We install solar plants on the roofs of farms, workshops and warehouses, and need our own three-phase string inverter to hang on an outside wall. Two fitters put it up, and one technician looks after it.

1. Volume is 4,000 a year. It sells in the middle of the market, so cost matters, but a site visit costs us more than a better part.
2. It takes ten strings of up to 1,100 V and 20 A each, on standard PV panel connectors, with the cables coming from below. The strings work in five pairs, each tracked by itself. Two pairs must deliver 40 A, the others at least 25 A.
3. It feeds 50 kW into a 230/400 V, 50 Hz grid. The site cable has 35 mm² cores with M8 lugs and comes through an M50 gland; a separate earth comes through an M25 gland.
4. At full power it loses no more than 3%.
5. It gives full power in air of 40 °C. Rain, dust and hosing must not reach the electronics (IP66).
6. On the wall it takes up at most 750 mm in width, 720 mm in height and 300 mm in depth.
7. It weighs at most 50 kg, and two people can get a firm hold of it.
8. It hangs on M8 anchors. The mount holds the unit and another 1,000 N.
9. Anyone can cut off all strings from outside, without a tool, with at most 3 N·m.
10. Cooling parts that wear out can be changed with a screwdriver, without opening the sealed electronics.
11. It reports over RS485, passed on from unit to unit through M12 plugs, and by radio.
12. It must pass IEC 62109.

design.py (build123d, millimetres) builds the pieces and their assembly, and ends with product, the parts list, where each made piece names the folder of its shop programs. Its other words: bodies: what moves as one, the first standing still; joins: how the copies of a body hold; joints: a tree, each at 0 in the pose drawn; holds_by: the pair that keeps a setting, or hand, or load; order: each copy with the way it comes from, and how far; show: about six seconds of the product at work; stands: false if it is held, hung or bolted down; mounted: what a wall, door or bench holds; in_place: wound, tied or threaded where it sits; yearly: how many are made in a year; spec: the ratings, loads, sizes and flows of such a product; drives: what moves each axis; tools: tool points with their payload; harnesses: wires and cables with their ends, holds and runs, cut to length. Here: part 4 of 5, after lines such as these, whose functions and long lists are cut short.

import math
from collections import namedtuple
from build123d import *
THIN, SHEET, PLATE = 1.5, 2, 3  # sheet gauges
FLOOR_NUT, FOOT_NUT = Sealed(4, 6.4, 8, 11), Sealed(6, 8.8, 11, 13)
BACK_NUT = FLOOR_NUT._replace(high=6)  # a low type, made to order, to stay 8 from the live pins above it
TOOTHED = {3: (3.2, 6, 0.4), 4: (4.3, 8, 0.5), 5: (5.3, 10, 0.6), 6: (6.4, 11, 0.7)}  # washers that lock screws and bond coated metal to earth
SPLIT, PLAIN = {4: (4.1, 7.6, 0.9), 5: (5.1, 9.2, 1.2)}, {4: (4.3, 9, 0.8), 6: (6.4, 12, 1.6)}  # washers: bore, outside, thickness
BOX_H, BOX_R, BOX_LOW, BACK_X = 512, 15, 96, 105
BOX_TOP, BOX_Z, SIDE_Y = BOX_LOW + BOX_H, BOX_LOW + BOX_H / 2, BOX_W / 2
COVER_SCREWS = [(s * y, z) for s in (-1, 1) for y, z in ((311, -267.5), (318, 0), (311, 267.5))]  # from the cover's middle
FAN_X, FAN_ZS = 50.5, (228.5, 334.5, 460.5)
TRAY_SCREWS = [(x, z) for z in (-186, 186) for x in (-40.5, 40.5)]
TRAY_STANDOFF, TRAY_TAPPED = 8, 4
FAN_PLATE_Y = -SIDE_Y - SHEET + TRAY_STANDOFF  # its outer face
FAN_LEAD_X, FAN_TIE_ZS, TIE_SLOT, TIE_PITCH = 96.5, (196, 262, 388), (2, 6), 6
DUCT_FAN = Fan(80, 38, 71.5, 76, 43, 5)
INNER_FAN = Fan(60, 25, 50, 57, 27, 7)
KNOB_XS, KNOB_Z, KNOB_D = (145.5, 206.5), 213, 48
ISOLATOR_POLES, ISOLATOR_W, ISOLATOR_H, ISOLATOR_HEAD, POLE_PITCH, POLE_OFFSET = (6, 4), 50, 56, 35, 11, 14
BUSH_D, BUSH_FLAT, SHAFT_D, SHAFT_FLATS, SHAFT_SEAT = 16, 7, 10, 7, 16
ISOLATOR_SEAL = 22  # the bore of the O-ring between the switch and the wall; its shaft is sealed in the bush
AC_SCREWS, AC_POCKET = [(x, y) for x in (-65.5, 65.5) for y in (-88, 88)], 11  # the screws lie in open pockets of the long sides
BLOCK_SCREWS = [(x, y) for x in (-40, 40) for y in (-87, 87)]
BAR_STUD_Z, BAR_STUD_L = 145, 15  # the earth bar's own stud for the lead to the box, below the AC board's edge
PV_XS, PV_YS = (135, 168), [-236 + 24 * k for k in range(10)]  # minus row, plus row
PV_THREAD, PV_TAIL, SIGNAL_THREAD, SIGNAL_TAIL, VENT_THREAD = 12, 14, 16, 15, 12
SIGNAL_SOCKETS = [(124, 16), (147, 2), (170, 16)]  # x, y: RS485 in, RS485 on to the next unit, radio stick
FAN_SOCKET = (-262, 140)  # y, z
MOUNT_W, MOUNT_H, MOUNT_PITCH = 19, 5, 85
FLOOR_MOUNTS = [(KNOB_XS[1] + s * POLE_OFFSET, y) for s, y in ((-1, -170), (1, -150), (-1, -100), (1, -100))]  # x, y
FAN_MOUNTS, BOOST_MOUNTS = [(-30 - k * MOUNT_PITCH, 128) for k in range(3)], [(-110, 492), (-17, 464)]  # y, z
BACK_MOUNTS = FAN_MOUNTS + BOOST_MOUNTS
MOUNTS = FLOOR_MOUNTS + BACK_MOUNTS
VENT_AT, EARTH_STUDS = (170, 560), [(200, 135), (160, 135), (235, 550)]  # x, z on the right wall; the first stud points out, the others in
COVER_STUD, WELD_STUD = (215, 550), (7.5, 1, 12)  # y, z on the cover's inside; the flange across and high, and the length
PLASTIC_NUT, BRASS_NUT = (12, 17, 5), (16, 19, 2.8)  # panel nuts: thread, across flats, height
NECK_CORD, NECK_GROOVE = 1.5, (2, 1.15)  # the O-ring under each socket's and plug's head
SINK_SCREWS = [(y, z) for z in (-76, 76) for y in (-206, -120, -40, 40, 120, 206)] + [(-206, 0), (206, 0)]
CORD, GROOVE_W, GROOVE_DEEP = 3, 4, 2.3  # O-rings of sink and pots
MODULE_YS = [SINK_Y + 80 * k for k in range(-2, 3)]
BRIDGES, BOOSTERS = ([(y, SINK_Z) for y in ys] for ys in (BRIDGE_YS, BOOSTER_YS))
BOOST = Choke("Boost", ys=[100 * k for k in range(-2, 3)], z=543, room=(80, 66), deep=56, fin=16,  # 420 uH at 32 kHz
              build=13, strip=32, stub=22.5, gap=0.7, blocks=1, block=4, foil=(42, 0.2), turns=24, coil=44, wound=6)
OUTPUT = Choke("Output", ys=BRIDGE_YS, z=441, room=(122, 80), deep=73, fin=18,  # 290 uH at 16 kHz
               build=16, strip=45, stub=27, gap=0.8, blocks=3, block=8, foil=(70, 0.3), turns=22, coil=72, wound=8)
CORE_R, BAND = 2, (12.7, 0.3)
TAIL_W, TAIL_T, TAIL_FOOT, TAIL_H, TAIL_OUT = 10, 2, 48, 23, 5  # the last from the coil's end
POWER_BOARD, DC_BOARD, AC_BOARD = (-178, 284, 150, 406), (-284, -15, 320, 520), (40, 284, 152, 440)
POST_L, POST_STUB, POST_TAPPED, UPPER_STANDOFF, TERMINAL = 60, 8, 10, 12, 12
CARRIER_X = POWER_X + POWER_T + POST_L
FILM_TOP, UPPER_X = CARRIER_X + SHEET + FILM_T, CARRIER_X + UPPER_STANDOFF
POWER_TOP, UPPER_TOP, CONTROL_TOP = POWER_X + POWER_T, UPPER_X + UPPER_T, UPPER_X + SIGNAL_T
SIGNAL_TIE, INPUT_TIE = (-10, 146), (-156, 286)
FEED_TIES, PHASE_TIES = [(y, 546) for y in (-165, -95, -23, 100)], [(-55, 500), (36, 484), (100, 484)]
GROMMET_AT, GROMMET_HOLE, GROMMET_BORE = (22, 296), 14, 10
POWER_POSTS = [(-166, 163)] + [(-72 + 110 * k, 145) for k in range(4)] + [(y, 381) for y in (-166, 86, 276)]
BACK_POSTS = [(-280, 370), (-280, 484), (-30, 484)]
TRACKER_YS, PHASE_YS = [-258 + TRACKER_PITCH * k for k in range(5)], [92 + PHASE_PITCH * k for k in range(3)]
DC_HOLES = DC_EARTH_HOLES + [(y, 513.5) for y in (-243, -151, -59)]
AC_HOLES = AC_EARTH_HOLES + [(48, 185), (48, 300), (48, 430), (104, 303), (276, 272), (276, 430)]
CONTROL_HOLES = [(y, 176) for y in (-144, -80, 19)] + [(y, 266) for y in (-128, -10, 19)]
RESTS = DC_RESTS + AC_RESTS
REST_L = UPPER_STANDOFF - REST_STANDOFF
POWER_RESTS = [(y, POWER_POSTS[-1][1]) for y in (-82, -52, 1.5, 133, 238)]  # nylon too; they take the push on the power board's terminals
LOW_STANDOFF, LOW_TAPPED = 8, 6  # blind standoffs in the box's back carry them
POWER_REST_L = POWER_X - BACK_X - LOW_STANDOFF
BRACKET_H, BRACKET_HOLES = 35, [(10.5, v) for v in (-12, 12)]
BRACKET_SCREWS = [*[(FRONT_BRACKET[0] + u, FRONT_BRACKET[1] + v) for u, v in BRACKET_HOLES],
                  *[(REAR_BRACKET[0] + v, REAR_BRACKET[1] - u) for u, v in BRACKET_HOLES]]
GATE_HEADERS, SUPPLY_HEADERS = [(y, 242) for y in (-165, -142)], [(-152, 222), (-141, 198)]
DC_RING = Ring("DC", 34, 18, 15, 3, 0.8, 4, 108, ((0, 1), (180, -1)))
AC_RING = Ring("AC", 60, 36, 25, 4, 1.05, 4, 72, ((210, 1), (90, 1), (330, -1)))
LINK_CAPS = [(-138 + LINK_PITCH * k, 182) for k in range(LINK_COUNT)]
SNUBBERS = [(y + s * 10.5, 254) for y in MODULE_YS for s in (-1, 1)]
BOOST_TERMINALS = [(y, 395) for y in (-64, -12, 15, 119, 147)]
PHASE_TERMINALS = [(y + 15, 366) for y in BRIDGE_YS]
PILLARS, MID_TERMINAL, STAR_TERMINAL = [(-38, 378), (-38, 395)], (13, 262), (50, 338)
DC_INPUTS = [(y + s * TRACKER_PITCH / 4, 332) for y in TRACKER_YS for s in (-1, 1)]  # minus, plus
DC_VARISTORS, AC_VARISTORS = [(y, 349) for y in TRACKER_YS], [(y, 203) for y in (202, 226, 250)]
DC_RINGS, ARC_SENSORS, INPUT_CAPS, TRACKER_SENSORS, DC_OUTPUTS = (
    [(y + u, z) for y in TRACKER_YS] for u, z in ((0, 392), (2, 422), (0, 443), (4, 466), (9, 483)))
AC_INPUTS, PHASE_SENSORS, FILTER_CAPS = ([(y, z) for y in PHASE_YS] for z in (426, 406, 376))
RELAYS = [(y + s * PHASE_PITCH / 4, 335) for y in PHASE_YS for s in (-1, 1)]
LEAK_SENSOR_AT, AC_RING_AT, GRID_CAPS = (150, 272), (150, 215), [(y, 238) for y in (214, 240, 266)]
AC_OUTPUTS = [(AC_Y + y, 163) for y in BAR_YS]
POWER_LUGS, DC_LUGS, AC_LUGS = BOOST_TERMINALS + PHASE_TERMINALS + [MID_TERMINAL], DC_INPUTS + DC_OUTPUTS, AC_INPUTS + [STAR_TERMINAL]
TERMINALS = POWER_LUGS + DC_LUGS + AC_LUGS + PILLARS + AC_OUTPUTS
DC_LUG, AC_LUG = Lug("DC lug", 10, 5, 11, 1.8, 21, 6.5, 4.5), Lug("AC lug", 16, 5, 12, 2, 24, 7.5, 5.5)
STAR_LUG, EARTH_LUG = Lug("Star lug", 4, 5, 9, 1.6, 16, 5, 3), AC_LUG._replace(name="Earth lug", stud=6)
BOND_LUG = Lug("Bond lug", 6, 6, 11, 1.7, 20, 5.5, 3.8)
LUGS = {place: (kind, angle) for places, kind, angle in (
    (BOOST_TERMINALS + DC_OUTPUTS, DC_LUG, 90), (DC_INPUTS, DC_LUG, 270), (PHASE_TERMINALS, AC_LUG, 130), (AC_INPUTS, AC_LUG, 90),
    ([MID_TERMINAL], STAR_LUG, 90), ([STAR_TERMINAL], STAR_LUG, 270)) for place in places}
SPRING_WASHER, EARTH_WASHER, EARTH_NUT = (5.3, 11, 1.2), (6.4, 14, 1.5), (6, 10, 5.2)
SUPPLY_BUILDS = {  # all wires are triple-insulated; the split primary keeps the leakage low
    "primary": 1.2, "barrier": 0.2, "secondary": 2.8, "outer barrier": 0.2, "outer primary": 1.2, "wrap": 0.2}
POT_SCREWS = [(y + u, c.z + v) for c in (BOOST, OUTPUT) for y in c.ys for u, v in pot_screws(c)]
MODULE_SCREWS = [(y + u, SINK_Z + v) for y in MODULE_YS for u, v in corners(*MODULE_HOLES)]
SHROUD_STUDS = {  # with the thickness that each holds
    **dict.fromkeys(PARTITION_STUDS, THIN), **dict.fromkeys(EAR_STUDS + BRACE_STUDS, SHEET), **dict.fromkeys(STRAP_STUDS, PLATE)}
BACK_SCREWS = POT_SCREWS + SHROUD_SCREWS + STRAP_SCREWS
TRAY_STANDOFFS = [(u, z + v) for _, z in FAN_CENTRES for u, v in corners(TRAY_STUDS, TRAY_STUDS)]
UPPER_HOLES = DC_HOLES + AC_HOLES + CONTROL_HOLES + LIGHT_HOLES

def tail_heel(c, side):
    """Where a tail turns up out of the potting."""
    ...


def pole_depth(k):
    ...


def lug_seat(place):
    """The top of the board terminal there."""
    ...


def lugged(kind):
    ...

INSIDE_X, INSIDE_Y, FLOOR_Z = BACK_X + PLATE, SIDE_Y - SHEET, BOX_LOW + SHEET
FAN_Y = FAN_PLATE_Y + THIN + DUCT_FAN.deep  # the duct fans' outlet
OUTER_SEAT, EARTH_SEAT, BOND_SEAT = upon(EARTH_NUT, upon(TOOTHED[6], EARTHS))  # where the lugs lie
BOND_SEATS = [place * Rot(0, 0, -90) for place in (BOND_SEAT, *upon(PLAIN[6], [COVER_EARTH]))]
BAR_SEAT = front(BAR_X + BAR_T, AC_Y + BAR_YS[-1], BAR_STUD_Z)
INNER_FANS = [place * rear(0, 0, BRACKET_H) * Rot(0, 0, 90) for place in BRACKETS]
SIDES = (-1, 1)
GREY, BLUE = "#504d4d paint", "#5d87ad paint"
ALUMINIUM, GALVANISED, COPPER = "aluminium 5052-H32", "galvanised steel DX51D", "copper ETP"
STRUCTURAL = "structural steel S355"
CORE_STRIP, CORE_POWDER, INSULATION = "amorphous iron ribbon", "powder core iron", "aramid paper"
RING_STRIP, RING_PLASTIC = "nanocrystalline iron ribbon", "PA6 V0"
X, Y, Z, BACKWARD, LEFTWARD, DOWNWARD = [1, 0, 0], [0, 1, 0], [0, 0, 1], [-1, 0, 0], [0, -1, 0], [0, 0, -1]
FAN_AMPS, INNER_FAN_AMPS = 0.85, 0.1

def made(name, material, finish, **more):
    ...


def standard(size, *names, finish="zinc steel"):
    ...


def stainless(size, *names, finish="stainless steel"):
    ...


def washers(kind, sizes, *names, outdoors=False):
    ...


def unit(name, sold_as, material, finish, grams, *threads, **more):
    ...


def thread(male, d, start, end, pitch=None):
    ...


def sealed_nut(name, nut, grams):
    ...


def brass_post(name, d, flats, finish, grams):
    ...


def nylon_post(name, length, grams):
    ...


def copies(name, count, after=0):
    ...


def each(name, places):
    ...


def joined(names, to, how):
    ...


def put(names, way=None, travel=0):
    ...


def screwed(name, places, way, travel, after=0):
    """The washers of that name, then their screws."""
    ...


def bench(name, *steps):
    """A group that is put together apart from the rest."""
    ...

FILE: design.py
def choke_pieces(c, ring, ring_grams, band_grams):
    return {
        **made(f"{c.name} pot", "aluminium A380", "black paint"),
        **made(f"{c.name} C-core", CORE_STRIP, "steel"),
        **made(f"{c.name} core block", CORE_POWDER, "steel"),
        **made(f"{c.name} gap spacer", INSULATION, "#e8dfc0 plastic"),
        **made(f"{c.name} sleeve", "insulation winding", "#e8dfc0 plastic"),
        **made(f"{c.name} coil", "copper winding", "copper"),
        **made(f"{c.name} cheek", INSULATION, "#e8dfc0 plastic"),
        **made(f"{c.name} potting", "silicone", "light grey rubber"),  # a filled grade that conducts heat
        **unit(f"{c.name} core band", f"stainless banding strap {BAND[0]} x {BAND[1]}", "stainless steel 304", "stainless steel", band_grams, flexible=True),
        **unit(f"{c.name} pot seal", f"O-ring {ring} x {CORD}, silicone", "silicone", "black rubber", ring_grams),
    }


def choke_build(c, k, before):
    """The joins and the steps of choke k of its kind; before: the chokes of other kinds that precede it."""
    def own(kind, count=1):
        return copies(f"{c.name} {kind}", count, k * count)

    cores, coils, sleeves, cheeks = (own(kind, 2) for kind in ("C-core", "coil", "sleeve", "cheek"))
    blocks, spacers = own("core block", 2 * c.blocks), own("gap spacer", 2 * c.blocks + 2)
    (shell,), (resin,), (strap,), (seal,) = (own(kind) for kind in ("pot", "potting", "core band", "pot seal"))
    tails, link = copies("Coil tail", 2, 2 * (before + k)), f"Coil link-{before + k + 1}"
    joins = [[a, b, "weld"] for a, b in zip(tails, coils)] + joined(coils, link, "weld")  # ultrasonic welds, made on the foil's free ends
    joins += [[a, b, "glue"] for a, b in zip(2 * sleeves, coils + tails)]
    joins += [[a, b, "glue"] for a, b in (*zip(spacers, [cores[0]] * 2 + blocks), *zip(spacers, blocks + [cores[1]] * 2))]
    joins += joined(cores, strap, "tie")  # the strap is drawn tight and closed by a crimped seal
    joins += joined([shell, *cores, *coils], resin, "glue")  # the potting sticks by itself
    joins += [join for plate in cheeks for join in joined(sleeves, plate, "glue")]
    legs = [pair for i in range(0, len(spacers), 2) for pair in (spacers[i:i + 2], blocks[i:i + 2]) if pair]
    steps = [put(tails), {"put": coils, "in_place": "wound"}, put(link, X, 30), put(sleeves, Y, 90),  # the sleeves take the mandrels' place
             put(cheeks[0], LEFTWARD, 20), put(cheeks[1], Y, 20), put(cores[0], LEFTWARD, 40),
             *[put(pair, Y, 90) for pair in legs], put(cores[1], Y, 40), {"put": [strap], "in_place": "tied"},
             put(shell, BACKWARD, 100), {"put": [resin], "in_place": "poured"}, put(seal, X, 30)]
    return joins, bench(f"{c.name.lower()} choke {k + 1}", *steps)


def ring_pieces(ring):
    return {
        **made(f"{ring.name} filter core", RING_STRIP, "steel"),
        **made(f"{ring.name} filter case", RING_PLASTIC, "white plastic"), **made(f"{ring.name} filter base", RING_PLASTIC, "black plastic"),
        **made(f"{ring.name} filter winding", "copper winding", "copper"), **made(f"{ring.name} counter winding", "copper winding", "copper"),
    }


def ring_build(ring, k):
    """The joins and the steps of common-mode choke k of its board."""
    def own(kind, count=1):
        return copies(f"{ring.name} {kind}", count, k * count)

    (core,), (base,), cases = own("filter core"), own("filter base"), own("filter case", 2)
    windings, board = own("filter winding", len(ring.windings) - 1) + own("counter winding"), f"{ring.name} board-1"
    joins = joined(cases, core, "glue") + joined([cases[0], board], base, "glue") + joined(windings, board, "solder")
    joins += joined(windings, cases[1], "glue")  # wound tight and varnished
    steps = [put(cases[0]), put(core, X, 20), put(cases[1], X, 20), {"put": windings, "in_place": "wound"}, put(base, BACKWARD, 40)]
    return joins, bench(f"{ring.name} filter {k + 1}", *steps)


def wire_end(on, by, where, out, **more):
    return {"on": on, "by": by, "at": list(where), "out": out, **more}

def terminals(places):
    return [f"Board terminal-{TERMINALS.index(place) + 1}" for place in places]


def lugs(places):
    return [f"{LUGS[place][0].name}-{lugged(LUGS[place][0]).index(place) + 1}" for place in places]


def rounded(vector):
    return [round(v, 3) + 0.0 for v in vector]


def lug_end(on, copy, kind, seat):  # lugs are crimped on the bench, and go in with their wires
    """The wire that is crimped into that lug."""
    out, stud = rounded(Plane(seat).x_dir), rounded(Plane(seat).z_dir)
    return wire_end(on, f"ring M{kind.stud}", (seat * Pos(kind.reach, 0, kind.tube / 2)).position, out, row=stud, drawn=copy)


def lug(place):
    return lug_end(*terminals([place]), *lugs([place]), LUGS[place][0], lug_seat(place))


def choke_end(c, k, side):  # the leads are welded on while the choke is built, and go in with it
    """The lead welded to the lower (-1) or upper (1) tail of choke k."""
    number = 2 * (k + len(BOOST.ys) * (c is OUTPUT)) + (3 + side) // 2
    y, z, x = tail_heel(c, side)
    return wire_end(f"Coil tail-{number}", "weld", (BACK_X + x + TAIL_H, c.ys[k] + y, c.z + z), X)


def pole_end(tracker, plus, side):
    """The lower (-1) or upper (1) twin clamp of a tracker's pole. The rear isolator takes the first three trackers.
    Each isolator is wired and torqued on the bench, and goes in with its leads."""
    which, k = divmod(2 * tracker + plus, ISOLATOR_POLES[0])
    where = KNOB_XS[which] + POLE_OFFSET * (2 * plus - 1), pole_depth(k) - INSIDE_Y, KNOB_Z + side * ISOLATOR_H / 2
    return wire_end(f"{('Rear', 'Front')[which]} isolator body-1", "ferrule", where, [0, 0, side], row=X, pitch=6, after=f"Isolator seal-{which + 1}")


def socket_end(k, plus):  # the wire is crimped to a contact, which is pushed into the socket
    return wire_end(f"PV {('minus', 'plus')[plus]} socket-{k + 1}", "lead", (PV_XS[plus], PV_YS[k], BOX_LOW + PV_TAIL), Z)


def tie(on, where, along):
    return {"tie": on, "at": list(where), "along": along}


def mounts(places):
    return [f"Tie mount-{MOUNTS.index(place) + 1}" for place in places]


def mount_tie(place, along, thick):
    """A tie round a bundle so thick, on the mount at that place."""
    lift = MOUNT_H + thick / 2
    where = (*place, FLOOR_Z + lift) if place in FLOOR_MOUNTS else (INSIDE_X + lift, *place)
    return tie(*mounts([place]), where, along)


def carrier_tie(place, along, thick, side=1):
    """On the film (1) or behind the plate (-1)."""
    return tie("Carrier plate-1", ((FILM_TOP if side > 0 else CARRIER_X) + side * thick / 2, *place), along)


def loom(name, after, leads, **holds):
    """Single wires. Each has its way: free lengths, and the holds between them. Two may share a twin clamp.
    Those that are tied to the carrier run in glass sleeves."""
    ends, runs, wires = [], [], []
    for lead in leads:
        ends += [lead.start, lead.end]
        a, b = (f"e{ends.index(end)}" for end in ends[-2:])
        way = [a, *lead.way, b]
        runs += [way[k:k + 3] for k in range(0, len(lead.way), 2) if way[k:k + 3] not in runs]
        wires.append([lead.net, f"{a}.1", f"{b}.{ends.count(lead.end)}", lead.size, lead.amps])
    if any(hold["tie"] == "Carrier plate-1" for hold in holds.values()):
        runs = [{"via": run, "cover": "sleeve"} for run in runs]
    return {"name": name, "after": after, "ends": {f"e{ends.index(end)}": end for end in ends}, "holds": holds, "runs": runs, "wires": wires}


def duct_fan_harness():  # plugged through the inlet while the fan unit is held before it
    """With the tray home, its slack lies beside the left brace."""
    y, leads = FAN_PLATE_Y + THIN + 3, [*zip(FAN_COLOURS.split(), FAN_LOADS)]
    return {
        "name": "Duct fans", "after": "@fan unit",
        "ends": {"plug": wire_end("Tray socket-1", "M12 12", (BACK_X - 4, *FAN_SOCKET), BACKWARD, after="Grille screw-1"),
                 **{f"f{k}": wire_end(f"Duct fan frame-{k}", "lead", (FAN_X + 22, FAN_Y - 2, z - DUCT_FAN.side / 2), DOWNWARD, row=X)
                    for k, z in enumerate(FAN_ZS, 1)}},
        "holds": {"fork": {"at": [FAN_X, FAN_SOCKET[0], 168], "along": X},
                  **{f"t{k}": tie("Fan plate-1", (FAN_LEAD_X, y, z), Z) for k, z in enumerate(FAN_TIE_ZS, 1)}},
        "runs": [["f3", 60, "t3", FAN_TIE_ZS[2] - FAN_TIE_ZS[1], "t2", FAN_TIE_ZS[1] - FAN_TIE_ZS[0], "t1", 70, "fork"],
                 ["f2", 62, "t2"], ["f1", 35, "fork"], {"via": ["fork", 120, "plug"], "cover": "sleeve"}],
        "wires": [[net, f"f{k // 4 + 1}.{k % 4 + 1}", f"plug.{k + 1}", f"AWG26 {colour}", amps]
                  for k, (net, (colour, amps)) in enumerate(zip(FAN_LINK, 3 * leads))],
    }


def header(board, number, **more):
    return {"board": f"{board} board-1", "ref": f"J{number}", **more}


def cores(nets, a, b, gauge, colours, amps, first=(1, 1)):
    """Wires from pin to pin, from these first pins of a and b on."""
    return [[net, f"{a}.{first[0] + k}", f"{b}.{first[1] + k}", f"AWG{gauge} {colour}", load]
            for k, (net, colour, load) in enumerate(zip(nets, colours.split(), amps))]


def ribbon(name, after, nets, a, b, *way):
    return {"name": name, "after": after, "ends": {"a": a, "b": b}, "runs": [{"via": ["a", *way, "b"], "dressed": len(way) > 1}],
            "cables": [{"kind": f"ribbon {len(nets)}-way", "from": "a", "to": "b"}]}


def jumper(name, after, a, b, way, cover, wires):
    return {"name": name, "after": after, "ends": {"a": a, "b": b}, "runs": [{"via": ["a", *way, "b"], "cover": cover}], "wires": wires}


def socket_harness():
    """From the control board round the carrier's lower edge to the four sockets; sleeved, as it passes the string leads."""
    return {
        "name": "Sockets", "after": "Pillar screw-1",
        "ends": {"fans": header("Control", 6), "stick": header("Control", 7), "bus": header("Control", 8),
                 "tray": wire_end("Tray socket-1", "lead", (BACK_X + SIGNAL_TAIL, *FAN_SOCKET), X),
                 **{f"s{k}": wire_end(f"Signal socket-{k}", "lead", (*place, BOX_LOW + SIGNAL_TAIL), Z) for k, place in enumerate(SIGNAL_SOCKETS, 1)}},
        "holds": {"edge": carrier_tie(SIGNAL_TIE, Z, 8), **{f"t{k}": mount_tie(place, Y, 6) for k, place in enumerate(FAN_MOUNTS, 1)}},
        "runs": [["fans", 70, "edge"], ["stick", 55, "edge"], {"via": ["bus", 55, "edge", 100, "s1"], "cover": "twisted"},
                 {"via": ["edge", 75, "s2"], "cover": "twisted"}, {"via": ["edge", 62, "s3"], "cover": "sleeve"},
                 {"via": ["edge", 100, "t1", MOUNT_PITCH, "t2", MOUNT_PITCH, "t3", 75, "tray"], "cover": "sleeve"}],
        "wires": [*cores(FAN_LINK, "fans", "tray", 26, FAN_COLOURS * 3, FAN_LOADS * 3),
                  *[wire for socket, pin in (("s1", 1), ("s2", 4)) for wire in cores(BUS_LINK, "bus", socket, 24, "white blue black", [0.05] * 3, (pin, 2))],
                  *cores(STICK_LINK, "stick", "s3", 24, "brown white blue black", [0.4, 0.01] * 2)],
    }


Lead = namedtuple("Lead", "net size amps start end way")
POWER_WIRE = "silicone 1500 V"
POLE_COLOURS, PHASE_COLOURS, TRACKER_AMPS, PHASE_AMPS = ("black", "red"), ("brown", "black", "grey"), (32, 32, 32, 40, 40), 72.5
# The rear isolator's leads are long enough to draw its shaft out of the wall and bring it toward the cover
STRING_WAYS = [[[100], [110], [110], [125], [125], [140], [115, "near", 130], [140, "near", 130], [100, "far", 70, "near", 110], [120, "far", 70, "near", 110]],
               [[98], [104], [106], [118], [118], [132], [105, "near", 135], [120, "near", 135], [100, "far", 50, "near", 120], [115, "far", 50, "near", 120]]]
STRING_LEADS = [[Lead(f"PV{k // 2 + 1}{'-+'[plus]}", f"4 mm2 {POWER_WIRE} {POLE_COLOURS[plus]}", 20, socket_end(k, plus), pole_end(k // 2, plus, -1), way)
                 for k, way in enumerate(ways)] for plus, ways in enumerate(STRING_WAYS)]
INPUT_LEADS = [Lead(f"IN{k // 2 + 1}{'-+'[k % 2]}", f"10 mm2 {POWER_WIRE} {POLE_COLOURS[k % 2]}", TRACKER_AMPS[k // 2], pole_end(*divmod(k, 2), 1),
                    lug(DC_INPUTS[k]), way)
               for k, way in enumerate(([120], [94], [120], [99], [126], [112], [123, "tie", 52], [119, "tie", 69], [102, "tie", 92], [97, "tie", 116]))]
FEED_LEADS = [Lead(f"FEED{k + 1}", f"10 mm2 {POWER_WIRE} red", TRACKER_AMPS[k], choke_end(BOOST, k, 1), lug(DC_OUTPUTS[k]), way)
              for k, way in enumerate(([143], [104, "tie", 74], [128, "tie", 94], [150, "tie", 115], [133, "far", 130, "tie", 76]))]
SWITCH_LEADS = [Lead(f"BOOST{k + 1}", f"10 mm2 {POWER_WIRE} white", TRACKER_AMPS[k], choke_end(BOOST, k, -1), lug(BOOST_TERMINALS[k]), way)
                for k, way in enumerate(([148, "tie", 118], [162, "tie", 59], [142], [142], [140]))]
BRIDGE_LEADS = [Lead(f"BRIDGE{k + 1}", f"16 mm2 {POWER_WIRE} {colour}", PHASE_AMPS, choke_end(OUTPUT, k, -1), lug(PHASE_TERMINALS[k]), [76])
                for k, colour in enumerate(PHASE_COLOURS)]
PHASE_LEADS = [Lead(f"L{k + 1}", f"16 mm2 {POWER_WIRE} {PHASE_COLOURS[k]}", PHASE_AMPS, choke_end(OUTPUT, k, 1), lug(AC_INPUTS[k]), way)
               for k, way in enumerate(([133, "behind", 106, "tie", 84], [123, "tie", 95], [142]))]
INNER_FAN_LEADS = [wire_end("Inner fan frame-1", "lead", (INNER_FANS[0] * Pos(15, -INNER_FAN.side / 2, 2)).position, DOWNWARD, row=X),
                   wire_end("Inner fan frame-2", "lead", (INNER_FANS[1] * Pos(-INNER_FAN.side / 2, -15, 2)).position, X, row=Y)]
LOWER_LUGS, UPPER_LUGS = lugs(POWER_LUGS), lugs(DC_LUGS + AC_LUGS)
BEFORE_CARRIER = {"after": LOWER_LUGS[0]}
EARTH_LEAD = Lead("PE", "16 mm2 silicone green-yellow", 0, lug_end("Earth bar-1", "Earth lug-2", EARTH_LUG, BAR_SEAT),
                  lug_end("Earth stud-2", "Earth lug-1", EARTH_LUG, EARTH_SEAT), [82])
COVER_LEAD = Lead("PE", "6 mm2 silicone green-yellow", 0, lug_end("Earth stud-3", "Bond lug-1", BOND_LUG, BOND_SEATS[0]),
                  lug_end("Cover stud-1", "Bond lug-2", BOND_LUG, BOND_SEATS[1]), [200])

# The links between the boards, as nets from pin 1 on
TRACKERS, PHASES = range(1, len(TRACKER_YS) + 1), range(1, len(PHASE_YS) + 1)
LEG_SWITCHES = ("IN", "HI", "OUT", "LO")  # to the link's middle, from its plus, from its middle, to its minus
GATE_LINK = ["GND", "OFF", *[f"L1_{s}" for s in LEG_SWITCHES], "GND", "PWM1", "PWM2", "PWM3", "GND",
             *[f"L2_{s}" for s in LEG_SWITCHES], "GND", "PWM4", "PWM5", "GND", *[f"L3_{s}" for s in LEG_SWITCHES], "GND",
             *[f"NTC{k + 1}" for k in range(len(MODULE_YS))], "U_PLUS", "U_MID", "U_MINUS", "TEST_PLUS", "TEST_MINUS"]
SUPPLY_LINK = ["+24V", "GND"]
DC_LINK = ["GND", *[f"{signal}{k}" for k in TRACKERS for signal in ("U_PV", "I_PV", "ARC")], "U_POLE", "GND", "+3V3", "ARRESTERS"]
GRID_SIGNALS, CHECK_SIGNALS = ([*[f"{channel}_GRID{k}" for k in PHASES], f"{channel}_N"] for channel in ("U", "CHECK"))  # for controller and supervisor
DUCT_FAN_NUMBERS, INNER_FAN_NUMBERS = (1, 2, 3), (4, 5)
AC_LINK = ["GND", *[f"{signal}{k}" for signal in ("I_AC", "U_INV") for k in PHASES], *CHECK_SIGNALS, "LEAK", *GRID_SIGNALS, "GND",
           "LEAK_TEST", "RELAY_A", "STIR", "RELAY_B", *[f"PULSE{k}" for k in INNER_FAN_NUMBERS], "FUSED_24V", "FUSED_24V", "GND"]
LIGHT_LINK = ["+3V3", "LAMP_DC", "LAMP_GRID", "LAMP_LINK", "LAMP_FAULT"]
FAN_LINKS = {k: [f"FAN{k}", "GND", f"TACHO{k}", f"DUTY{k}"] for k in DUCT_FAN_NUMBERS + INNER_FAN_NUMBERS}
FAN_LINK, FAN_COLOURS = [net for k in DUCT_FAN_NUMBERS for net in FAN_LINKS[k]], "red black yellow blue "
FAN_LOADS, INNER_FAN_LOADS = ([amps, amps, 0.01, 0.01] for amps in (FAN_AMPS, INNER_FAN_AMPS))
BUS_LINK, STICK_LINK = ["BUS_A", "BUS_GND", "BUS_B"], ["STICK_5V", "STICK_TX", "BUS_GND", "STICK_RX"]

CHOKES = [choke_build(c, k, before) for c, before in ((BOOST, 0), (OUTPUT, len(BOOST.ys))) for k in range(len(c.ys))]
DC_FILTERS, AC_FILTER = [ring_build(DC_RING, k) for k in range(len(DC_RINGS))], ring_build(AC_RING, 0)
DUCT_FAN_NAME = "axial fan 80 x 80 x 38 with brushless motor, 24 V 20 W, 9000 rpm, 180 m3/h, four wires, IP68"
INNER_FAN_NAME = "axial fan 60 x 60 x 25 with brushless motor, 24 V 2.5 W, 38 m3/h, four wires"
ISOLATOR_NAMES = [f"rotary DC isolator switch 1100 V 63 A, {poles}-pole, snap action, 90 degrees, sealed shaft" for poles in ISOLATOR_POLES]
BEDDED = {  # film capacitors and arresters are set in adhesive before they are soldered
    "Power board-1": each("Link capacitor", LINK_CAPS) + each("Snubber capacitor", SNUBBERS),
    "DC board-1": each("Input capacitor", INPUT_CAPS) + each("DC varistor", DC_VARISTORS),
    "AC board-1": each("Filter capacitor", FILTER_CAPS) + each("Grid capacitor", GRID_CAPS)}
POWER_PARTS = BEDDED["Power board-1"] + terminals(POWER_LUGS + PILLARS)
POWER_MODULES = each("Bridge module", BRIDGES) + each("Boost module", BOOSTERS)
DC_PARTS = [*BEDDED["DC board-1"], *each("Tracker sensor", TRACKER_SENSORS), *each("Arc sensor", ARC_SENSORS), *terminals(DC_LUGS)]
MINUS_PILLARS = each("Minus pillar", PILLARS)
AC_PARTS = [*BEDDED["AC board-1"], *each("Phase sensor", PHASE_SENSORS), *each("Grid relay", RELAYS), *each("AC varistor", AC_VARISTORS),
            "Leakage sensor-1", *terminals(AC_LUGS + AC_OUTPUTS)]
SUPPLY_LAYERS = [f"Supply {name}-1" for name in ("former", *SUPPLY_BUILDS)]
BACK_INSERTS = each("Power standoff", POWER_POSTS) + each("Back standoff", BACK_POSTS) + each("Low standoff", POWER_RESTS)
BACK_NUTS, FLOOR_NUTS = each("Back nut", BACK_SCREWS), each("Floor nut", AC_SCREWS + BLOCK_SCREWS) + copies("Foot nut", 4)
BRACE_NUTS = {"Left brace-1": copies("Shroud nut", 2), "Right brace-1": copies("Shroud nut", 2, 2)}
COVER_PARTS = ["Cover gasket-1", "Light window-1", *copies("Cover stiffener", 2)]
POSTS = POWER_POSTS + BACK_POSTS
CARRIER_INSERTS = each("Carrier standoff", UPPER_HOLES) + each("Rest standoff", RESTS) + each("Carrier nut", BRACKET_SCREWS)
MAIN_HOLES = DC_HOLES + AC_HOLES + CONTROL_HOLES
TOOTHED_NAME, SPLIT_NAME, CONICAL_NAME = "toothed lock washer DIN 6797 A", "spring lock washer DIN 127 B", "conical spring washer"
SOCKET_THREADS = thread(True, SIGNAL_THREAD, 0, -SIGNAL_TAIL), thread(False, 12, 4, -5, 1)

product = {
    "name": "Three-phase string solar inverter, 50 kW",
    "yearly": 4000,
    "pieces": {
        **made("Box wrap", ALUMINIUM, GREY), **made("Box floor", ALUMINIUM, GREY), **made("Box back", ALUMINIUM, GREY), **made("Box flange", ALUMINIUM, GREY),
        **made("Cover", ALUMINIUM, BLUE), **made("Cover stiffener", ALUMINIUM, "aluminium"),
        **made("Light window", "PC V0", "clear"),
        **made("Cover gasket", "foam", "black rubber"), **made("Terminal gasket", "foam", "black rubber"),  # soft closed-cell EPDM, 35 kPa
        **made("Shroud", ALUMINIUM, GREY), **made("Partition", ALUMINIUM, GREY), **made("Outlet grille", ALUMINIUM, GREY),
        **made("Baffle", ALUMINIUM, GREY), **made("Leg gusset", ALUMINIUM, GREY),
        **made("Left brace", ALUMINIUM, GREY), **made("Right brace", ALUMINIUM, GREY), **made("Handle strap", ALUMINIUM, GREY),
        **made("Fan tray", ALUMINIUM, GREY), **made("Fan plate", ALUMINIUM, "#2b2929 paint"), **made("Foot", ALUMINIUM, "#444141 paint"),
        **made("Wall plate", STRUCTURAL, "zinc steel"), **made("Hanging ear", GALVANISED, "zinc steel"),
        **made("Knob", "PA6-GF30 V0", "#4a4a4a plastic"),
        **made("Terminal cover", "PC V0", "#484444 plastic"),
        **made("Terminal block", "PA6-GF30 V0", "black plastic"), **made("Grid bar", COPPER, "tin"), **made("Earth bar", COPPER, "tin"),
        **made("Minus pillar", COPPER, "tin"),
        **made("Heat sink", "aluminium 6063-T6", "aluminium"),
        **choke_pieces(BOOST, 95, 3, 7), **choke_pieces(OUTPUT, 130, 4, 10),
        **made("Coil tail", COPPER, "copper"), **made("Coil link", COPPER, "copper"), **ring_pieces(DC_RING), **ring_pieces(AC_RING),
        **made("Power board", "FR4", "green"), **made("DC board", "FR4", "green"), **made("AC board", "FR4", "green"),
        **made("Control board", "FR4", "green"), **made("Light board", "FR4", "green"),
        **made("Supply primary", "copper winding", "#e0c030 plastic"), **made("Supply barrier", "insulation winding", "#e0c030 plastic"),
        **made("Supply secondary", "copper winding", "#e0c030 plastic"), **made("Supply wrap", "insulation winding", "#e0c030 plastic"),
        **made("Supply outer barrier", "insulation winding", "#e0c030 plastic"), **made("Supply outer primary", "copper winding", "#e0c030 plastic"),
        **made("Carrier plate", ALUMINIUM, "aluminium"), **made("Insulating film", "polyester film", "white plastic"),
        **made("Fan bracket", ALUMINIUM, "aluminium"),

        **unit("Duct fan frame", DUCT_FAN_NAME, "PBT-GF30 V0", "black plastic", 120),
        **unit("Duct fan rotor", DUCT_FAN_NAME, "PBT-GF30 V0", "black plastic", 80),
        **unit("Inner fan frame", INNER_FAN_NAME, "PBT-GF30 V0", "black plastic", 32),
        **unit("Inner fan rotor", INNER_FAN_NAME, "PBT-GF30 V0", "black plastic", 22),
        **unit("Finger guard", "welded wire finger guard 80 mm", "stainless steel 304", "#2b2929 paint", 14),
        **unit("Rear isolator body", ISOLATOR_NAMES[0], "PA6-GF30 V0", "dark grey plastic", 270, thread(True, BUSH_D, 0, 8)),
        **unit("Rear isolator shaft", ISOLATOR_NAMES[0], "stainless steel 304", "stainless steel", 25),
        **unit("Front isolator body", ISOLATOR_NAMES[1], "PA6-GF30 V0", "dark grey plastic", 200, thread(True, BUSH_D, 0, 8)),
        **unit("Front isolator shaft", ISOLATOR_NAMES[1], "stainless steel 304", "stainless steel", 25),
        **unit("Isolator washer", "bonded sealing washer M16, 24 x 1.5", "stainless steel 304", "stainless steel", 2),
        **unit("PV minus socket", "PV panel socket, female, 1100 V 40 A, M12", "PC V0", "black plastic", 9, thread(True, PV_THREAD, 0, -PV_TAIL)),
        **unit("PV plus socket", "PV panel socket, male, 1100 V 40 A, M12", "PC V0", "black plastic", 10, thread(True, PV_THREAD, 0, -PV_TAIL)),
        **unit("Signal socket", "flange socket M12, 4 poles, 4 A, with potted leads, IP67", "brass", "nickel", 21, *SOCKET_THREADS),
        **unit("Tray socket", "flange socket M12, 12 poles, 1.5 A, with potted leads, IP67", "PA6-GF30 V0", "black plastic", 7, *SOCKET_THREADS),
        **unit("Tie mount", "self-adhesive cable tie mount 19 x 19", "PA6", "white plastic", 1),
        **unit("Socket cap", "sealing cap M12 x 1", "PA6", "black plastic", 2, thread(True, 12, 0, -7, 1)),
        **unit("Bus terminator", "terminating plug M12, 120 ohm between pins 2 and 4, IP67", "PA6", "black plastic", 6, thread(True, 12, 0, -7, 1)),
        **unit("Radio stick", "Wi-Fi data stick 5 V 2 W, M12 plug, IP66", "PC V0", "dark grey plastic", 45, thread(True, 12, 0, -7, 1)),
        **unit("Membrane vent", "membrane vent M12 x 1.5, IP68", "PA6", "black plastic", 2, thread(True, VENT_THREAD, 0, -8)),
        **unit("Grid entry plug", "blanking plug M50 x 1.5, IP68", "PA6", "#484444 plastic", 19, thread(True, 50, 0, -14)),
        **unit("Grid entry nut", "gland locknut M50 x 1.5", "PA6", "black plastic", 11, thread(False, 50, 0, 8)),
        **unit("Earth entry plug", "blanking plug M25 x 1.5, IP68", "PA6", "#484444 plastic", 6, thread(True, 25, 0, -10)),
        **unit("Earth entry nut", "gland locknut M25 x 1.5", "PA6", "black plastic", 3, thread(False, 25, 0, 6)),
        **unit("Sink seal", f"O-ring 365 x {CORD}, silicone", "silicone", "black rubber", 10),
        **unit("Bridge module", "three-level IGBT module 1200 V 150 A with thermistor, press-fit pins and printed thermal paste, 122 x 62 x 17, loss 125 W",
               "copper", "light grey plastic", 300),
        **unit("Boost module", "triple boost SiC module 1200 V 60 A with thermistor, press-fit pins and printed thermal paste, 122 x 62 x 17, loss 145 W",
               "copper", "light grey plastic", 300),
        **unit("Link capacitor", "DC-link film capacitor 110 uF 5% 700 V, 25 A, 57.5 x 42.5 x 56, in a PBT case", "PBT-GF30 V0", "#3f7fc0 plastic", 150),
        **unit("Snubber capacitor", "film capacitor 20 uF 5% 700 V, 41.5 x 20 x 40, in a PBT case", "PBT-GF30 V0", "#3f7fc0 plastic", 37),
        **unit("Input capacitor", "film capacitor 10 uF 1100 V, 41.5 x 24 x 39, in a PBT case", "PBT-GF30 V0", "#3f7fc0 plastic", 42),
        **unit("Filter capacitor", "AC film capacitor 25 uF 350 V, 57.5 x 35 x 45, in a PBT case", "PBT-GF30 V0", "#3f7fc0 plastic", 100),
        **unit("Grid capacitor", "X2 film capacitor 10 uF 310 V, 41.5 x 24 x 39, in a PBT case", "PBT-GF30 V0", "#d9b83a plastic", 42),
        **unit("DC varistor", "type II PV arrester for boards, 1100 V, 10/25 kA: three varistors in Y with thermal disconnectors and a status contact",
               "PBT-GF30 V0", "dark grey plastic", 65),
        **unit("AC varistor", "disc varistor 20 mm with thermal cut-out, 385 V AC, 10 kA", "ceramic", "#2f6fb8 plastic", 10),
        **unit("Grid relay", "board relay 100 A 400 V, gap 3 mm, coil 24 V 2 W", "PBT-GF30 V0", "black plastic", 90),
        **unit("Tracker sensor", "Hall current sensor 50 A, 3.3 V", "PBT-GF30 V0", "#2850a0 plastic", 15),
        **unit("Phase sensor", "Hall current sensor 150 A, 3.3 V", "PBT-GF30 V0", "#2850a0 plastic", 25),
        **unit("Arc sensor", "arc-fault current sensor 1:100, 40 A, 10 to 100 kHz", "PBT-GF30 V0", "black plastic", 12),
        **unit("Leakage sensor", "residual current sensor, type B, 3 x 80 A, range 1 A, with self-test, 3.3 V", "PBT-GF30 V0", "#2850a0 plastic", 95),
        **unit("Supply core", "ferrite core half ETD34, N87, gap 0.4", "ceramic ferrite MnZn", "dark grey plastic", 20),
        **unit("Supply former", "upright bobbin ETD34 with pins", "bakelite", "black plastic", 7),
        **nylon_post("Insulating post", REST_L, 0.6), **nylon_post("Power rest", POWER_REST_L, 0.6),
        "Insulating screw": {"bought": "ISO7045 M4x8", "material": "PA6-GF30 V0", "finish": "white plastic"},
        **{kind.name: {"bought": f"tube lug {kind.mm2} mm2, M{kind.stud}", "material": "copper", "finish": "tin"}
           for kind in (DC_LUG, AC_LUG, STAR_LUG, EARTH_LUG, BOND_LUG)},
        **unit("Grommet", "push-in rubber grommet for a 14 hole in 2 sheet, bore 10", "rubber EPDM", "black rubber", 1),
        **unit("Board terminal", "solder-in screw terminal M5, 120 A, 12 x 12 x 12", "brass", "tin", 12, thread(False, 5, TERMINAL, 0)),
        **brass_post("Carrier post", 4, 7, "nickel", 21), **brass_post("Light post", 4, 7, "nickel", 21),
        **sealed_nut("Back nut", BACK_NUT, 1.5), **sealed_nut("Floor nut", FLOOR_NUT, 2), **sealed_nut("Foot nut", FOOT_NUT, 4),
        **unit("Power standoff", "self-clinching standoff M4 x 18, blind", "stainless steel 304", "stainless steel", 4.7, thread(False, 4, 18, 8.5)),
        **unit("Back standoff", "self-clinching standoff M4 x 20, blind", "stainless steel 304", "stainless steel", 5.3, thread(False, 4, 20, 10.5)),
        **unit("Low standoff", f"self-clinching standoff M4 x {LOW_STANDOFF}, blind", "stainless steel 304", "stainless steel", 1.9,
               thread(False, 4, LOW_STANDOFF, LOW_STANDOFF - LOW_TAPPED)),
        **unit("Tray standoff", "self-clinching standoff M3 x 8, blind", "stainless steel 304", GREY, 0.7,
               thread(False, 3, TRAY_STANDOFF, TRAY_STANDOFF - TRAY_TAPPED)),
        **unit("PV nut", "gland locknut M12 x 1.5", "PA6-GF30 V0", "black plastic", 1, thread(False, PV_THREAD, 0, PLASTIC_NUT[2])),
        **unit("Vent nut", "gland locknut M12 x 1.5", "PA6-GF30 V0", "black plastic", 1, thread(False, VENT_THREAD, 0, PLASTIC_NUT[2])),
        **unit("Isolator nut", "thin panel nut M16x1.5, hexagon 19, 2.8 thick, brass", "brass", "nickel", 2.6, thread(False, 16, 0, 2.8)),
        **unit("Socket nut", "thin panel nut M16x1.5, hexagon 19, 2.8 thick, brass", "brass", "nickel", 2.6, thread(False, 16, 0, 2.8)),

        # Cover, block, terminal cover and knob screws carry a locking patch on the thread
        **stainless("ISO7045 M6x12", "Cover screw", "Foot screw"), **stainless("ISO7045 M5x8", "Lock screw"), **stainless("ISO7045 M4x10", "Strap screw"),
        **stainless("ISO7045 M4x12", "Pot screw", "Block screw", "Terminal cover screw"),
        **stainless("ISO7045 M4x8", "Shroud screw", "Tray screw", "Grille screw"),
        **stainless("ISO4762 M4x50", "Duct fan screw", finish="blackened steel"), **stainless("ISO10511 M4", "Duct fan nut", "Stud nut"),
        **stainless("ISO7045 M3x5", "Fan plate screw"), **stainless("STUD M4x10", "Shroud stud"),
        **stainless("CLINCH M6", "Flange nut", "Shroud nut"), **stainless("CLINCH M5", "Lock nut"), **stainless("CLINCH M4", "Leg nut"),
        **stainless("ISO4026 M3x4", "Knob screw"), **standard("INSERT M3x4", "Knob insert", finish="brass"),
        **stainless("STUD M6x20", "Earth stud"), **stainless(f"STUD M6x{BAR_STUD_L}", "Earth bar stud"),
        **stainless("ISO4032 M6", "Earth nut"), **stainless("ISO7089 M6", "Cover stud washer"),
        **unit("Cover stud", "weld stud M6 x 12, ISO 13918 PT, aluminium AlMg3", ALUMINIUM, "aluminium", 0.9, thread(True, 6, 2, WELD_STUD[2])),
        **standard("ISO7045 M5x12", "Module screw", "Bar bolt"), **standard("ISO7045 M5x10", "Sink screw", "Terminal screw"),
        **standard("ISO4762 M5x80", "Pillar screw"), **standard("ISO7045 M4x8", "Carrier screw", "Board screw", "Bracket screw"),
        **standard("ISO7045 M4x35", "Inner fan screw"), **standard("ISO10511 M4", "Inner fan nut"),
        **standard("STANDOFF M4x12", "Carrier standoff"), **standard("STANDOFF M4x3", "Rest standoff"),
        **standard("CLINCH M4", "Carrier nut"),
        **unit("Bar screw", "countersunk thread-forming screw for plastics 3.5 x 13, cross recess", "steel", "zinc steel", 0.9,
               thread(True, 3.5, -2, -13, -1.3)),
        **standard("ISO4017 M8x20", "Grid stud"), **standard("ISO4032 M8", "Grid nut"),
        **unit("Grid washer", "conical spring washer M8, 18 x 2, drawn pressed flat", "spring steel", "zinc steel", 3),
        **washers(CONICAL_NAME, SPRING_WASHER, "Bar", "Terminal", "Pillar"), **washers(CONICAL_NAME, EARTH_WASHER, "Earth", outdoors=True),
        **stainless("ISO7089 M4", "Block washer", "Terminal cover washer"),  # at 0.5 N m the plastic under them bears 13 MPa
        **washers(TOOTHED_NAME, TOOTHED[4], "Shroud", "Strap", "Pot", "Tray", "Grille", outdoors=True),
        **washers(TOOTHED_NAME, TOOTHED[3], "Fan plate", outdoors=True), **washers(TOOTHED_NAME, TOOTHED[5], "Lock", outdoors=True),
        **washers(TOOTHED_NAME, TOOTHED[6], "Foot", "Earth stud", outdoors=True),
        **washers(TOOTHED_NAME, TOOTHED[4], "Carrier", "Bracket"), **washers(TOOTHED_NAME, TOOTHED[5], "Sink"),
        **washers(SPLIT_NAME, SPLIT[4], "Board"), **washers(SPLIT_NAME, SPLIT[5], "Module"),
        **{f"{name} seal": {"bought": f"ORING {d}x{NECK_CORD}", "material": "silicone", "finish": "black rubber"}
           for name, d in (("PV", PV_THREAD), ("Socket", SIGNAL_THREAD), ("Vent", VENT_THREAD), ("Isolator", ISOLATOR_SEAL),
                           ("Grid entry", 50), ("Earth entry", 25))},
    },
    "bodies": {
        "frame": [],
        "rear knob": ["Knob-1", "Knob insert-1", "Knob screw-1", "Rear isolator shaft-1"],
        "front knob": ["Knob-2", "Knob insert-2", "Knob screw-2", "Front isolator shaft-1"],
        **{f"rotor {k}": [f"Duct fan rotor-{k}"] for k in (1, 2, 3)}, **{f"inner rotor {k}": [f"Inner fan rotor-{k}"] for k in (1, 2)},
    },
    "joins": [
        # Box, with tight laser seams, dressed; cover and duct. Nuts, studs and standoffs are clinched into the sheet as they are pressed
        *joined(["Box floor-1", "Box back-1", "Box flange-1"], "Box wrap-1", "weld"), *joined(["Box back-1", "Box flange-1"], "Box floor-1", "weld"),
        *joined(BACK_NUTS + BACK_INSERTS, "Box back-1", "press"), *joined(FLOOR_NUTS, "Box floor-1", "press"),
        *joined(each("Flange nut", COVER_SCREWS), "Box flange-1", "press"), *joined(each("Earth stud", EARTH_STUDS), "Box wrap-1", "press"),
        ["Earth bar stud-1", "Earth bar-1", "press"],
        *joined(mounts(FLOOR_MOUNTS), "Box floor-1", "glue"), *joined(mounts(BACK_MOUNTS), "Box back-1", "glue"),
        *joined(COVER_PARTS, "Cover-1", "glue"), ["Cover stud-1", "Cover-1", "weld"],
        *[[f"Knob insert-{k}", f"Knob-{k}", "press"] for k in (1, 2)],  # knurled, and melted in
        *joined(each("Leg nut", 2 * TRAY_SCREWS) + each("Shroud stud", SHROUD_STUDS), "Shroud-1", "press"),
        *joined(["Baffle-1", *each("Leg gusset", SIDES)], "Shroud-1", "weld"),  # spot welds, on the back and on each leg
        *[join for brace, nuts in BRACE_NUTS.items() for join in joined(nuts, brace, "press")],
        ["Lock nut-1", "Outlet grille-1", "press"], *joined(each("Tray standoff", TRAY_STANDOFFS), "Fan tray-1", "press"),
        # Chokes and transformer, whose layers are varnished together and whose wires' ends are soldered to the former's pins
        *[join for joins, _ in [*CHOKES, *DC_FILTERS, AC_FILTER] for join in joins],
        *[[a, b, "glue"] for a, b in zip(SUPPLY_LAYERS[1:], SUPPLY_LAYERS)], *joined(["Supply core-2", "Supply former-1"], "Supply core-1", "glue"),
        # Boards and their carrier
        *joined(POWER_PARTS + SUPPLY_LAYERS[:1], "Power board-1", "solder"), *joined(POWER_MODULES, "Power board-1", "press"),
        *joined(DC_PARTS + MINUS_PILLARS, "DC board-1", "solder"), *joined(AC_PARTS, "AC board-1", "solder"),
        *[join for board, parts in BEDDED.items() for join in joined(parts, board, "glue")],
        *joined(CARRIER_INSERTS, "Carrier plate-1", "press"), ["Insulating film-1", "Carrier plate-1", "glue"], ["Grommet-1", "Carrier plate-1", "snap"],
    ],
    "joints": [
        *[{"name": f"{side} isolator", "type": "hinge", "on": "frame", "moves": f"{side} knob", "at": [x, -SIDE_Y, KNOB_Z], "axis": LEFTWARD,
           "range": [0, 90], "holds_by": [f"{side.title()} isolator body-1", f"{side.title()} isolator shaft-1"]}  # 0 is on
          for side, x in zip(("rear", "front"), KNOB_XS)],
        *[{"name": f"fan {k}", "type": "hinge", "on": "frame", "moves": f"rotor {k}", "at": [FAN_X, FAN_Y, z], "axis": LEFTWARD}
          for k, z in enumerate(FAN_ZS, 1)],
        *[{"name": f"inner fan {k}", "type": "hinge", "on": "frame", "moves": f"inner rotor {k}", "at": rounded(place.position),
           "axis": rounded(Plane(place).z_dir)}
          for k, place in enumerate(INNER_FANS, 1)],
    ],
    "drives": [
        *[{"joint": f"fan {k}", "by": [f"Duct fan frame-{k}", f"Duct fan rotor-{k}"], "rated": 0.015, "peak": 0.03, "speed": 9000 * 6, "brake": False}
          for k in (1, 2, 3)],
        *[{"joint": f"inner fan {k}", "by": [f"Inner fan frame-{k}", f"Inner fan rotor-{k}"], "rated": 0.003, "peak": 0.006, "speed": 4500 * 6, "brake": False}
          for k in (1, 2)],
    ],
    "tools": [],
    # Supplies: ten strings, up to 1,100 V and 20 A each, through sockets and isolators to the DC board; the grid, 3 x 400 V and 72.5 A, on the studs;
    # 24 V and 4 A from the link, made on the power board.
    # Power: DC board, boost choke, boost module, link, bridge module, output choke, AC board and its relays, bars. The minus returns through the pillars.
    # The filter capacitors' star returns to the link's middle.
    # 24 V: by its own lead to the control board, and on through a fuse and the ribbon to the AC board.
    # The control board gives 3.3 V to the DC and light boards. The stick and RS485 share an isolated 5 V supply and have isolated signals.
    # RS485 runs in at one socket and on at the next, which keeps its terminating plug only in the last unit of a line.
    # Ribbons: gate signals, thermistors, link voltages and insulation test; the trackers' voltages, currents and arc noise;
    # the phases' currents and voltages, those of the grid once for each processor, leakage, relays and inner fans.
    # Duct fans: steady 24 V, 0.85 A each, with tachometer and speed wires, from the control board through the tray socket.
    # Inner fans: steady 24 V, 0.1 A each, with tachometer and speed wires, from the AC board.
    # Earth: the earth bar has a lead to the box on a stud of its own, which stays shut when a board comes out, and the box has one to the cover;
    # duct, feet, sink, pots and carrier are bonded through toothed washers.
    # Protection: two strings on a tracker need no fuses; the 24 V supply, the AC ribbon, each of the five fans and the stick have one.
    # A worn varistor is parted from its pole by its own thermal disconnector; those of the strings report it.
    # Comparators on the control board latch all gates off at 135 A in a phase, 54 A in a tracker, 1,128 V on the link or 613 V on half of it.
    "harnesses": [
        *[loom(leads[k].net, "Knob screw-1", leads[k:k + 2]) for leads in STRING_LEADS for k in (0, 2, 4)],
        *[loom(f"Far strings {pole}", "Knob screw-1", STRING_LEADS[k][6:], near=mount_tie(FLOOR_MOUNTS[k], Y, 12), far=mount_tie(FLOOR_MOUNTS[k + 2], Y, 10))
          for k, pole in enumerate("-+")],
        *[loom(lead.net, LOWER_LUGS[0], [lead], tie=mount_tie(place, along, 7)) for lead, place, along in zip(SWITCH_LEADS, BOOST_MOUNTS, (Y, Z))],
        *[loom(lead.net, LOWER_LUGS[0], [lead]) for lead in SWITCH_LEADS[2:] + BRIDGE_LEADS],
        *[loom(lead.net, UPPER_LUGS[0], [lead]) for lead in INPUT_LEADS[:6] + FEED_LEADS[:1] + PHASE_LEADS[2:]],
        loom("Far inputs", UPPER_LUGS[0], INPUT_LEADS[6:], tie=carrier_tie(INPUT_TIE, Y, 14)),
        *[loom(lead.net, UPPER_LUGS[0], [lead], tie=carrier_tie(place, Y, 8)) for lead, place in zip(FEED_LEADS[1:3], FEED_TIES)],
        loom("Far feeds", UPPER_LUGS[0], FEED_LEADS[3:], tie=carrier_tie(FEED_TIES[2], Y, 14), far=carrier_tie(FEED_TIES[3], Y, 8)),
        loom("L1", UPPER_LUGS[0], PHASE_LEADS[:1], behind=carrier_tie(PHASE_TIES[0], Y, 9, -1), tie=carrier_tie(PHASE_TIES[1], Y, 9)),
        loom("L2", UPPER_LUGS[0], PHASE_LEADS[1:2], tie=carrier_tie(PHASE_TIES[2], Y, 9, -1)),
        loom("PE", "Earth lug-1", [EARTH_LEAD]), loom("Cover earth", "Bond lug-1", [COVER_LEAD]),  # the latter hangs free, so that the cover can come off
        duct_fan_harness(),

        jumper("Inner fan", "Light board-1", INNER_FAN_LEADS[0], header("AC", 2), [60], "twisted",
               cores(FAN_LINKS[4], "a", "b", 26, FAN_COLOURS, INNER_FAN_LOADS)),
        jumper("Rear fan", "Bracket screw-3", INNER_FAN_LEADS[1], header("AC", 3), [90], "twisted",
               cores(FAN_LINKS[5], "a", "b", 26, FAN_COLOURS, INNER_FAN_LOADS)),
        jumper("Star", UPPER_LUGS[0], lug(MID_TERMINAL) | BEFORE_CARRIER, lug(STAR_TERMINAL),
               [114, *[[CARRIER_X + x, *GROMMET_AT] for x in (-8, 10)]], "sleeve", [["MID", "a.1", "b.1", f"4 mm2 {POWER_WIRE} blue", 20]]),
        jumper("24 V", "Pillar screw-1", header("Power", 2, **BEFORE_CARRIER), header("Control", 2),
               [120, [CARRIER_X - 10, -156, 217], [CONTROL_TOP + 15, -156, 202]], "twisted",
               cores(SUPPLY_LINK, "a", "b", 18, "red black", [3.5] * 2)),
        jumper("Lights", "Light board-1", header("Light", 1), header("Control", 5), [95], "sleeve",
               cores(LIGHT_LINK, "a", "b", 26, "red yellow green blue white", [0.04] + [0.01] * 4)),
        ribbon("Gate ribbon", "Pillar screw-1", GATE_LINK, header("Power", 1, exit=LEFTWARD, **BEFORE_CARRIER), header("Control", 1, exit=LEFTWARD), 109,
               *[[top + 11, POWER_BOARD[0] + 2, GATE_HEADERS[0][1]] for top in (POWER_TOP, CONTROL_TOP)]),
        ribbon("DC ribbon", "Pillar screw-1", DC_LINK, header("DC", 1, exit=DOWNWARD), header("Control", 3, exit=Z), 65),
        ribbon("AC ribbon", "Pillar screw-1", AC_LINK, header("AC", 1, exit=LEFTWARD), header("Control", 4, exit=Y), 34),
        socket_harness(),
    ],
    "order": [
        # Box, which is coated once it is welded
        put("Box back-1"), put(BACK_NUTS, X, 20), put(BACK_INSERTS, BACKWARD, 30),
        bench("wrap", put("Box wrap-1"), put("Earth stud-1", LEFTWARD, 30), put(copies("Earth stud", 2, 1), Y, 30)),
        bench("floor", put("Box floor-1"), put(FLOOR_NUTS, Z, 20)), bench("flange", put("Box flange-1"), put(each("Flange nut", COVER_SCREWS), BACKWARD, 20)),
        put("@wrap", X, 30), put("@floor", DOWNWARD, 30), put("@flange", X, 20),

        # Heat sink and chokes, from behind
        bench("sink", put("Heat sink-1"), put("Sink seal-1", X, 20)), put("@sink", BACKWARD, 30), *screwed("Sink", SINK_SCREWS, X, 170),
        *[step for _, group in CHOKES for step in (group, put("@" + group["group"], BACKWARD, 120))], *screwed("Pot", POT_SCREWS, BACKWARD, 120),

        # Sockets, vent, earth studs and isolators
        put(each("PV seal", 2 * PV_YS) + each("Socket seal", SIGNAL_SOCKETS), DOWNWARD, 30),
        put(each("PV minus socket", PV_YS) + each("PV plus socket", PV_YS) + each("Signal socket", SIGNAL_SOCKETS), DOWNWARD, 30),
        put(each("PV nut", 2 * PV_YS) + each("Socket nut", SIGNAL_SOCKETS), Z, 30),
        put("Socket seal-4", BACKWARD, 120), put("Tray socket-1", BACKWARD, 120), put("Socket nut-4", X, 170),
        put(mounts(FLOOR_MOUNTS), Z, 20), put(mounts(BACK_MOUNTS), X, 170),
        put("Vent seal-1", Y, 50), put("Membrane vent-1", Y, 50), put("Vent nut-1", LEFTWARD, 30),
        *[put(name, Y, 50) for name in ("Earth stud washer-1", "Earth nut-1", "Earth washer-1", "Earth nut-4")],
        *[put(copies(name, 2, 1), LEFTWARD, 30) for name in ("Earth stud washer", "Earth nut")],
        *[step for k, side in enumerate(("Rear", "Front"), 1) for step in (
            bench(f"isolator {k}", put([f"{side} isolator body-1", f"{side} isolator shaft-1"]), put(f"Isolator seal-{k}", LEFTWARD, 30)),
            put(f"@isolator {k}", Y, 50))],
        put(each("Isolator washer", KNOB_XS), LEFTWARD, 50), put(each("Isolator nut", KNOB_XS), LEFTWARD, 50),
        *[step for k in (2, 1) for step in (bench(f"knob {k}", put(f"Knob-{k}"), put(f"Knob insert-{k}", BACKWARD, 25)),
                                            put(f"@knob {k}", LEFTWARD, 50), put(f"Knob screw-{k}", BACKWARD, 25))],

        # Power board; its modules are pressed in once all else is soldered
        bench("transformer", put(SUPPLY_LAYERS[0]), *[{"put": [name], "in_place": "wound"} for name in SUPPLY_LAYERS[1:]],
              put("Supply core-1", BACKWARD, 30), put("Supply core-2", X, 30)),
        bench("power board", put("Power board-1"), put(POWER_PARTS, X, 30), put("@transformer", X, 30), put(POWER_MODULES, BACKWARD, 20)),
        put(each("Power rest", POWER_RESTS), X, 170), put("@power board", X, 170), *screwed("Module", MODULE_SCREWS, X, 170),
        put(copies("Insulating screw", len(POWER_RESTS), len(RESTS)), X, 160), put(each("Carrier post", POSTS), X, 160),
        put(LOWER_LUGS, X, 150), *screwed("Terminal", POWER_LUGS, X, 150),

        # Inner fans, carrier and upper boards
        *[bench(f"inner fan {k}", put(f"Fan bracket-{k}"), put([f"Inner fan frame-{k}", f"Inner fan rotor-{k}"], inlet, 20),
                put(copies("Inner fan screw", 4, 4 * k - 4), outlet, 60), put(copies("Inner fan nut", 4, 4 * k - 4), inlet, 20))
          for k, inlet, outlet in ((1, LEFTWARD, Y), (2, Z, DOWNWARD))],
        bench("carrier", put("Carrier plate-1"), put(CARRIER_INSERTS, BACKWARD, 20), put("Insulating film-1", X, 20),
              put(["Grommet-1", *each("Insulating post", RESTS)], X, 20)),
        put("@carrier", X, 90), *screwed("Carrier", POSTS, X, 90), put("@inner fan 1", X, 90), *screwed("Bracket", BRACKET_HOLES, X, 90),
        *[group for _, group in [*DC_FILTERS, AC_FILTER]],
        bench("DC board", put("DC board-1"), put(DC_PARTS, X, 20), put(MINUS_PILLARS, X, 80), *[put("@" + group["group"], X, 20) for _, group in DC_FILTERS]),
        bench("AC board", put("AC board-1"), put(AC_PARTS, X, 20), put("@AC filter 1", X, 20)),
        put("@DC board", X, 80), put("@AC board", X, 80), put("Control board-1", X, 80),
        *screwed("Board", MAIN_HOLES, X, 80), put(each("Insulating screw", RESTS), X, 80), *screwed("Pillar", PILLARS, X, 80),
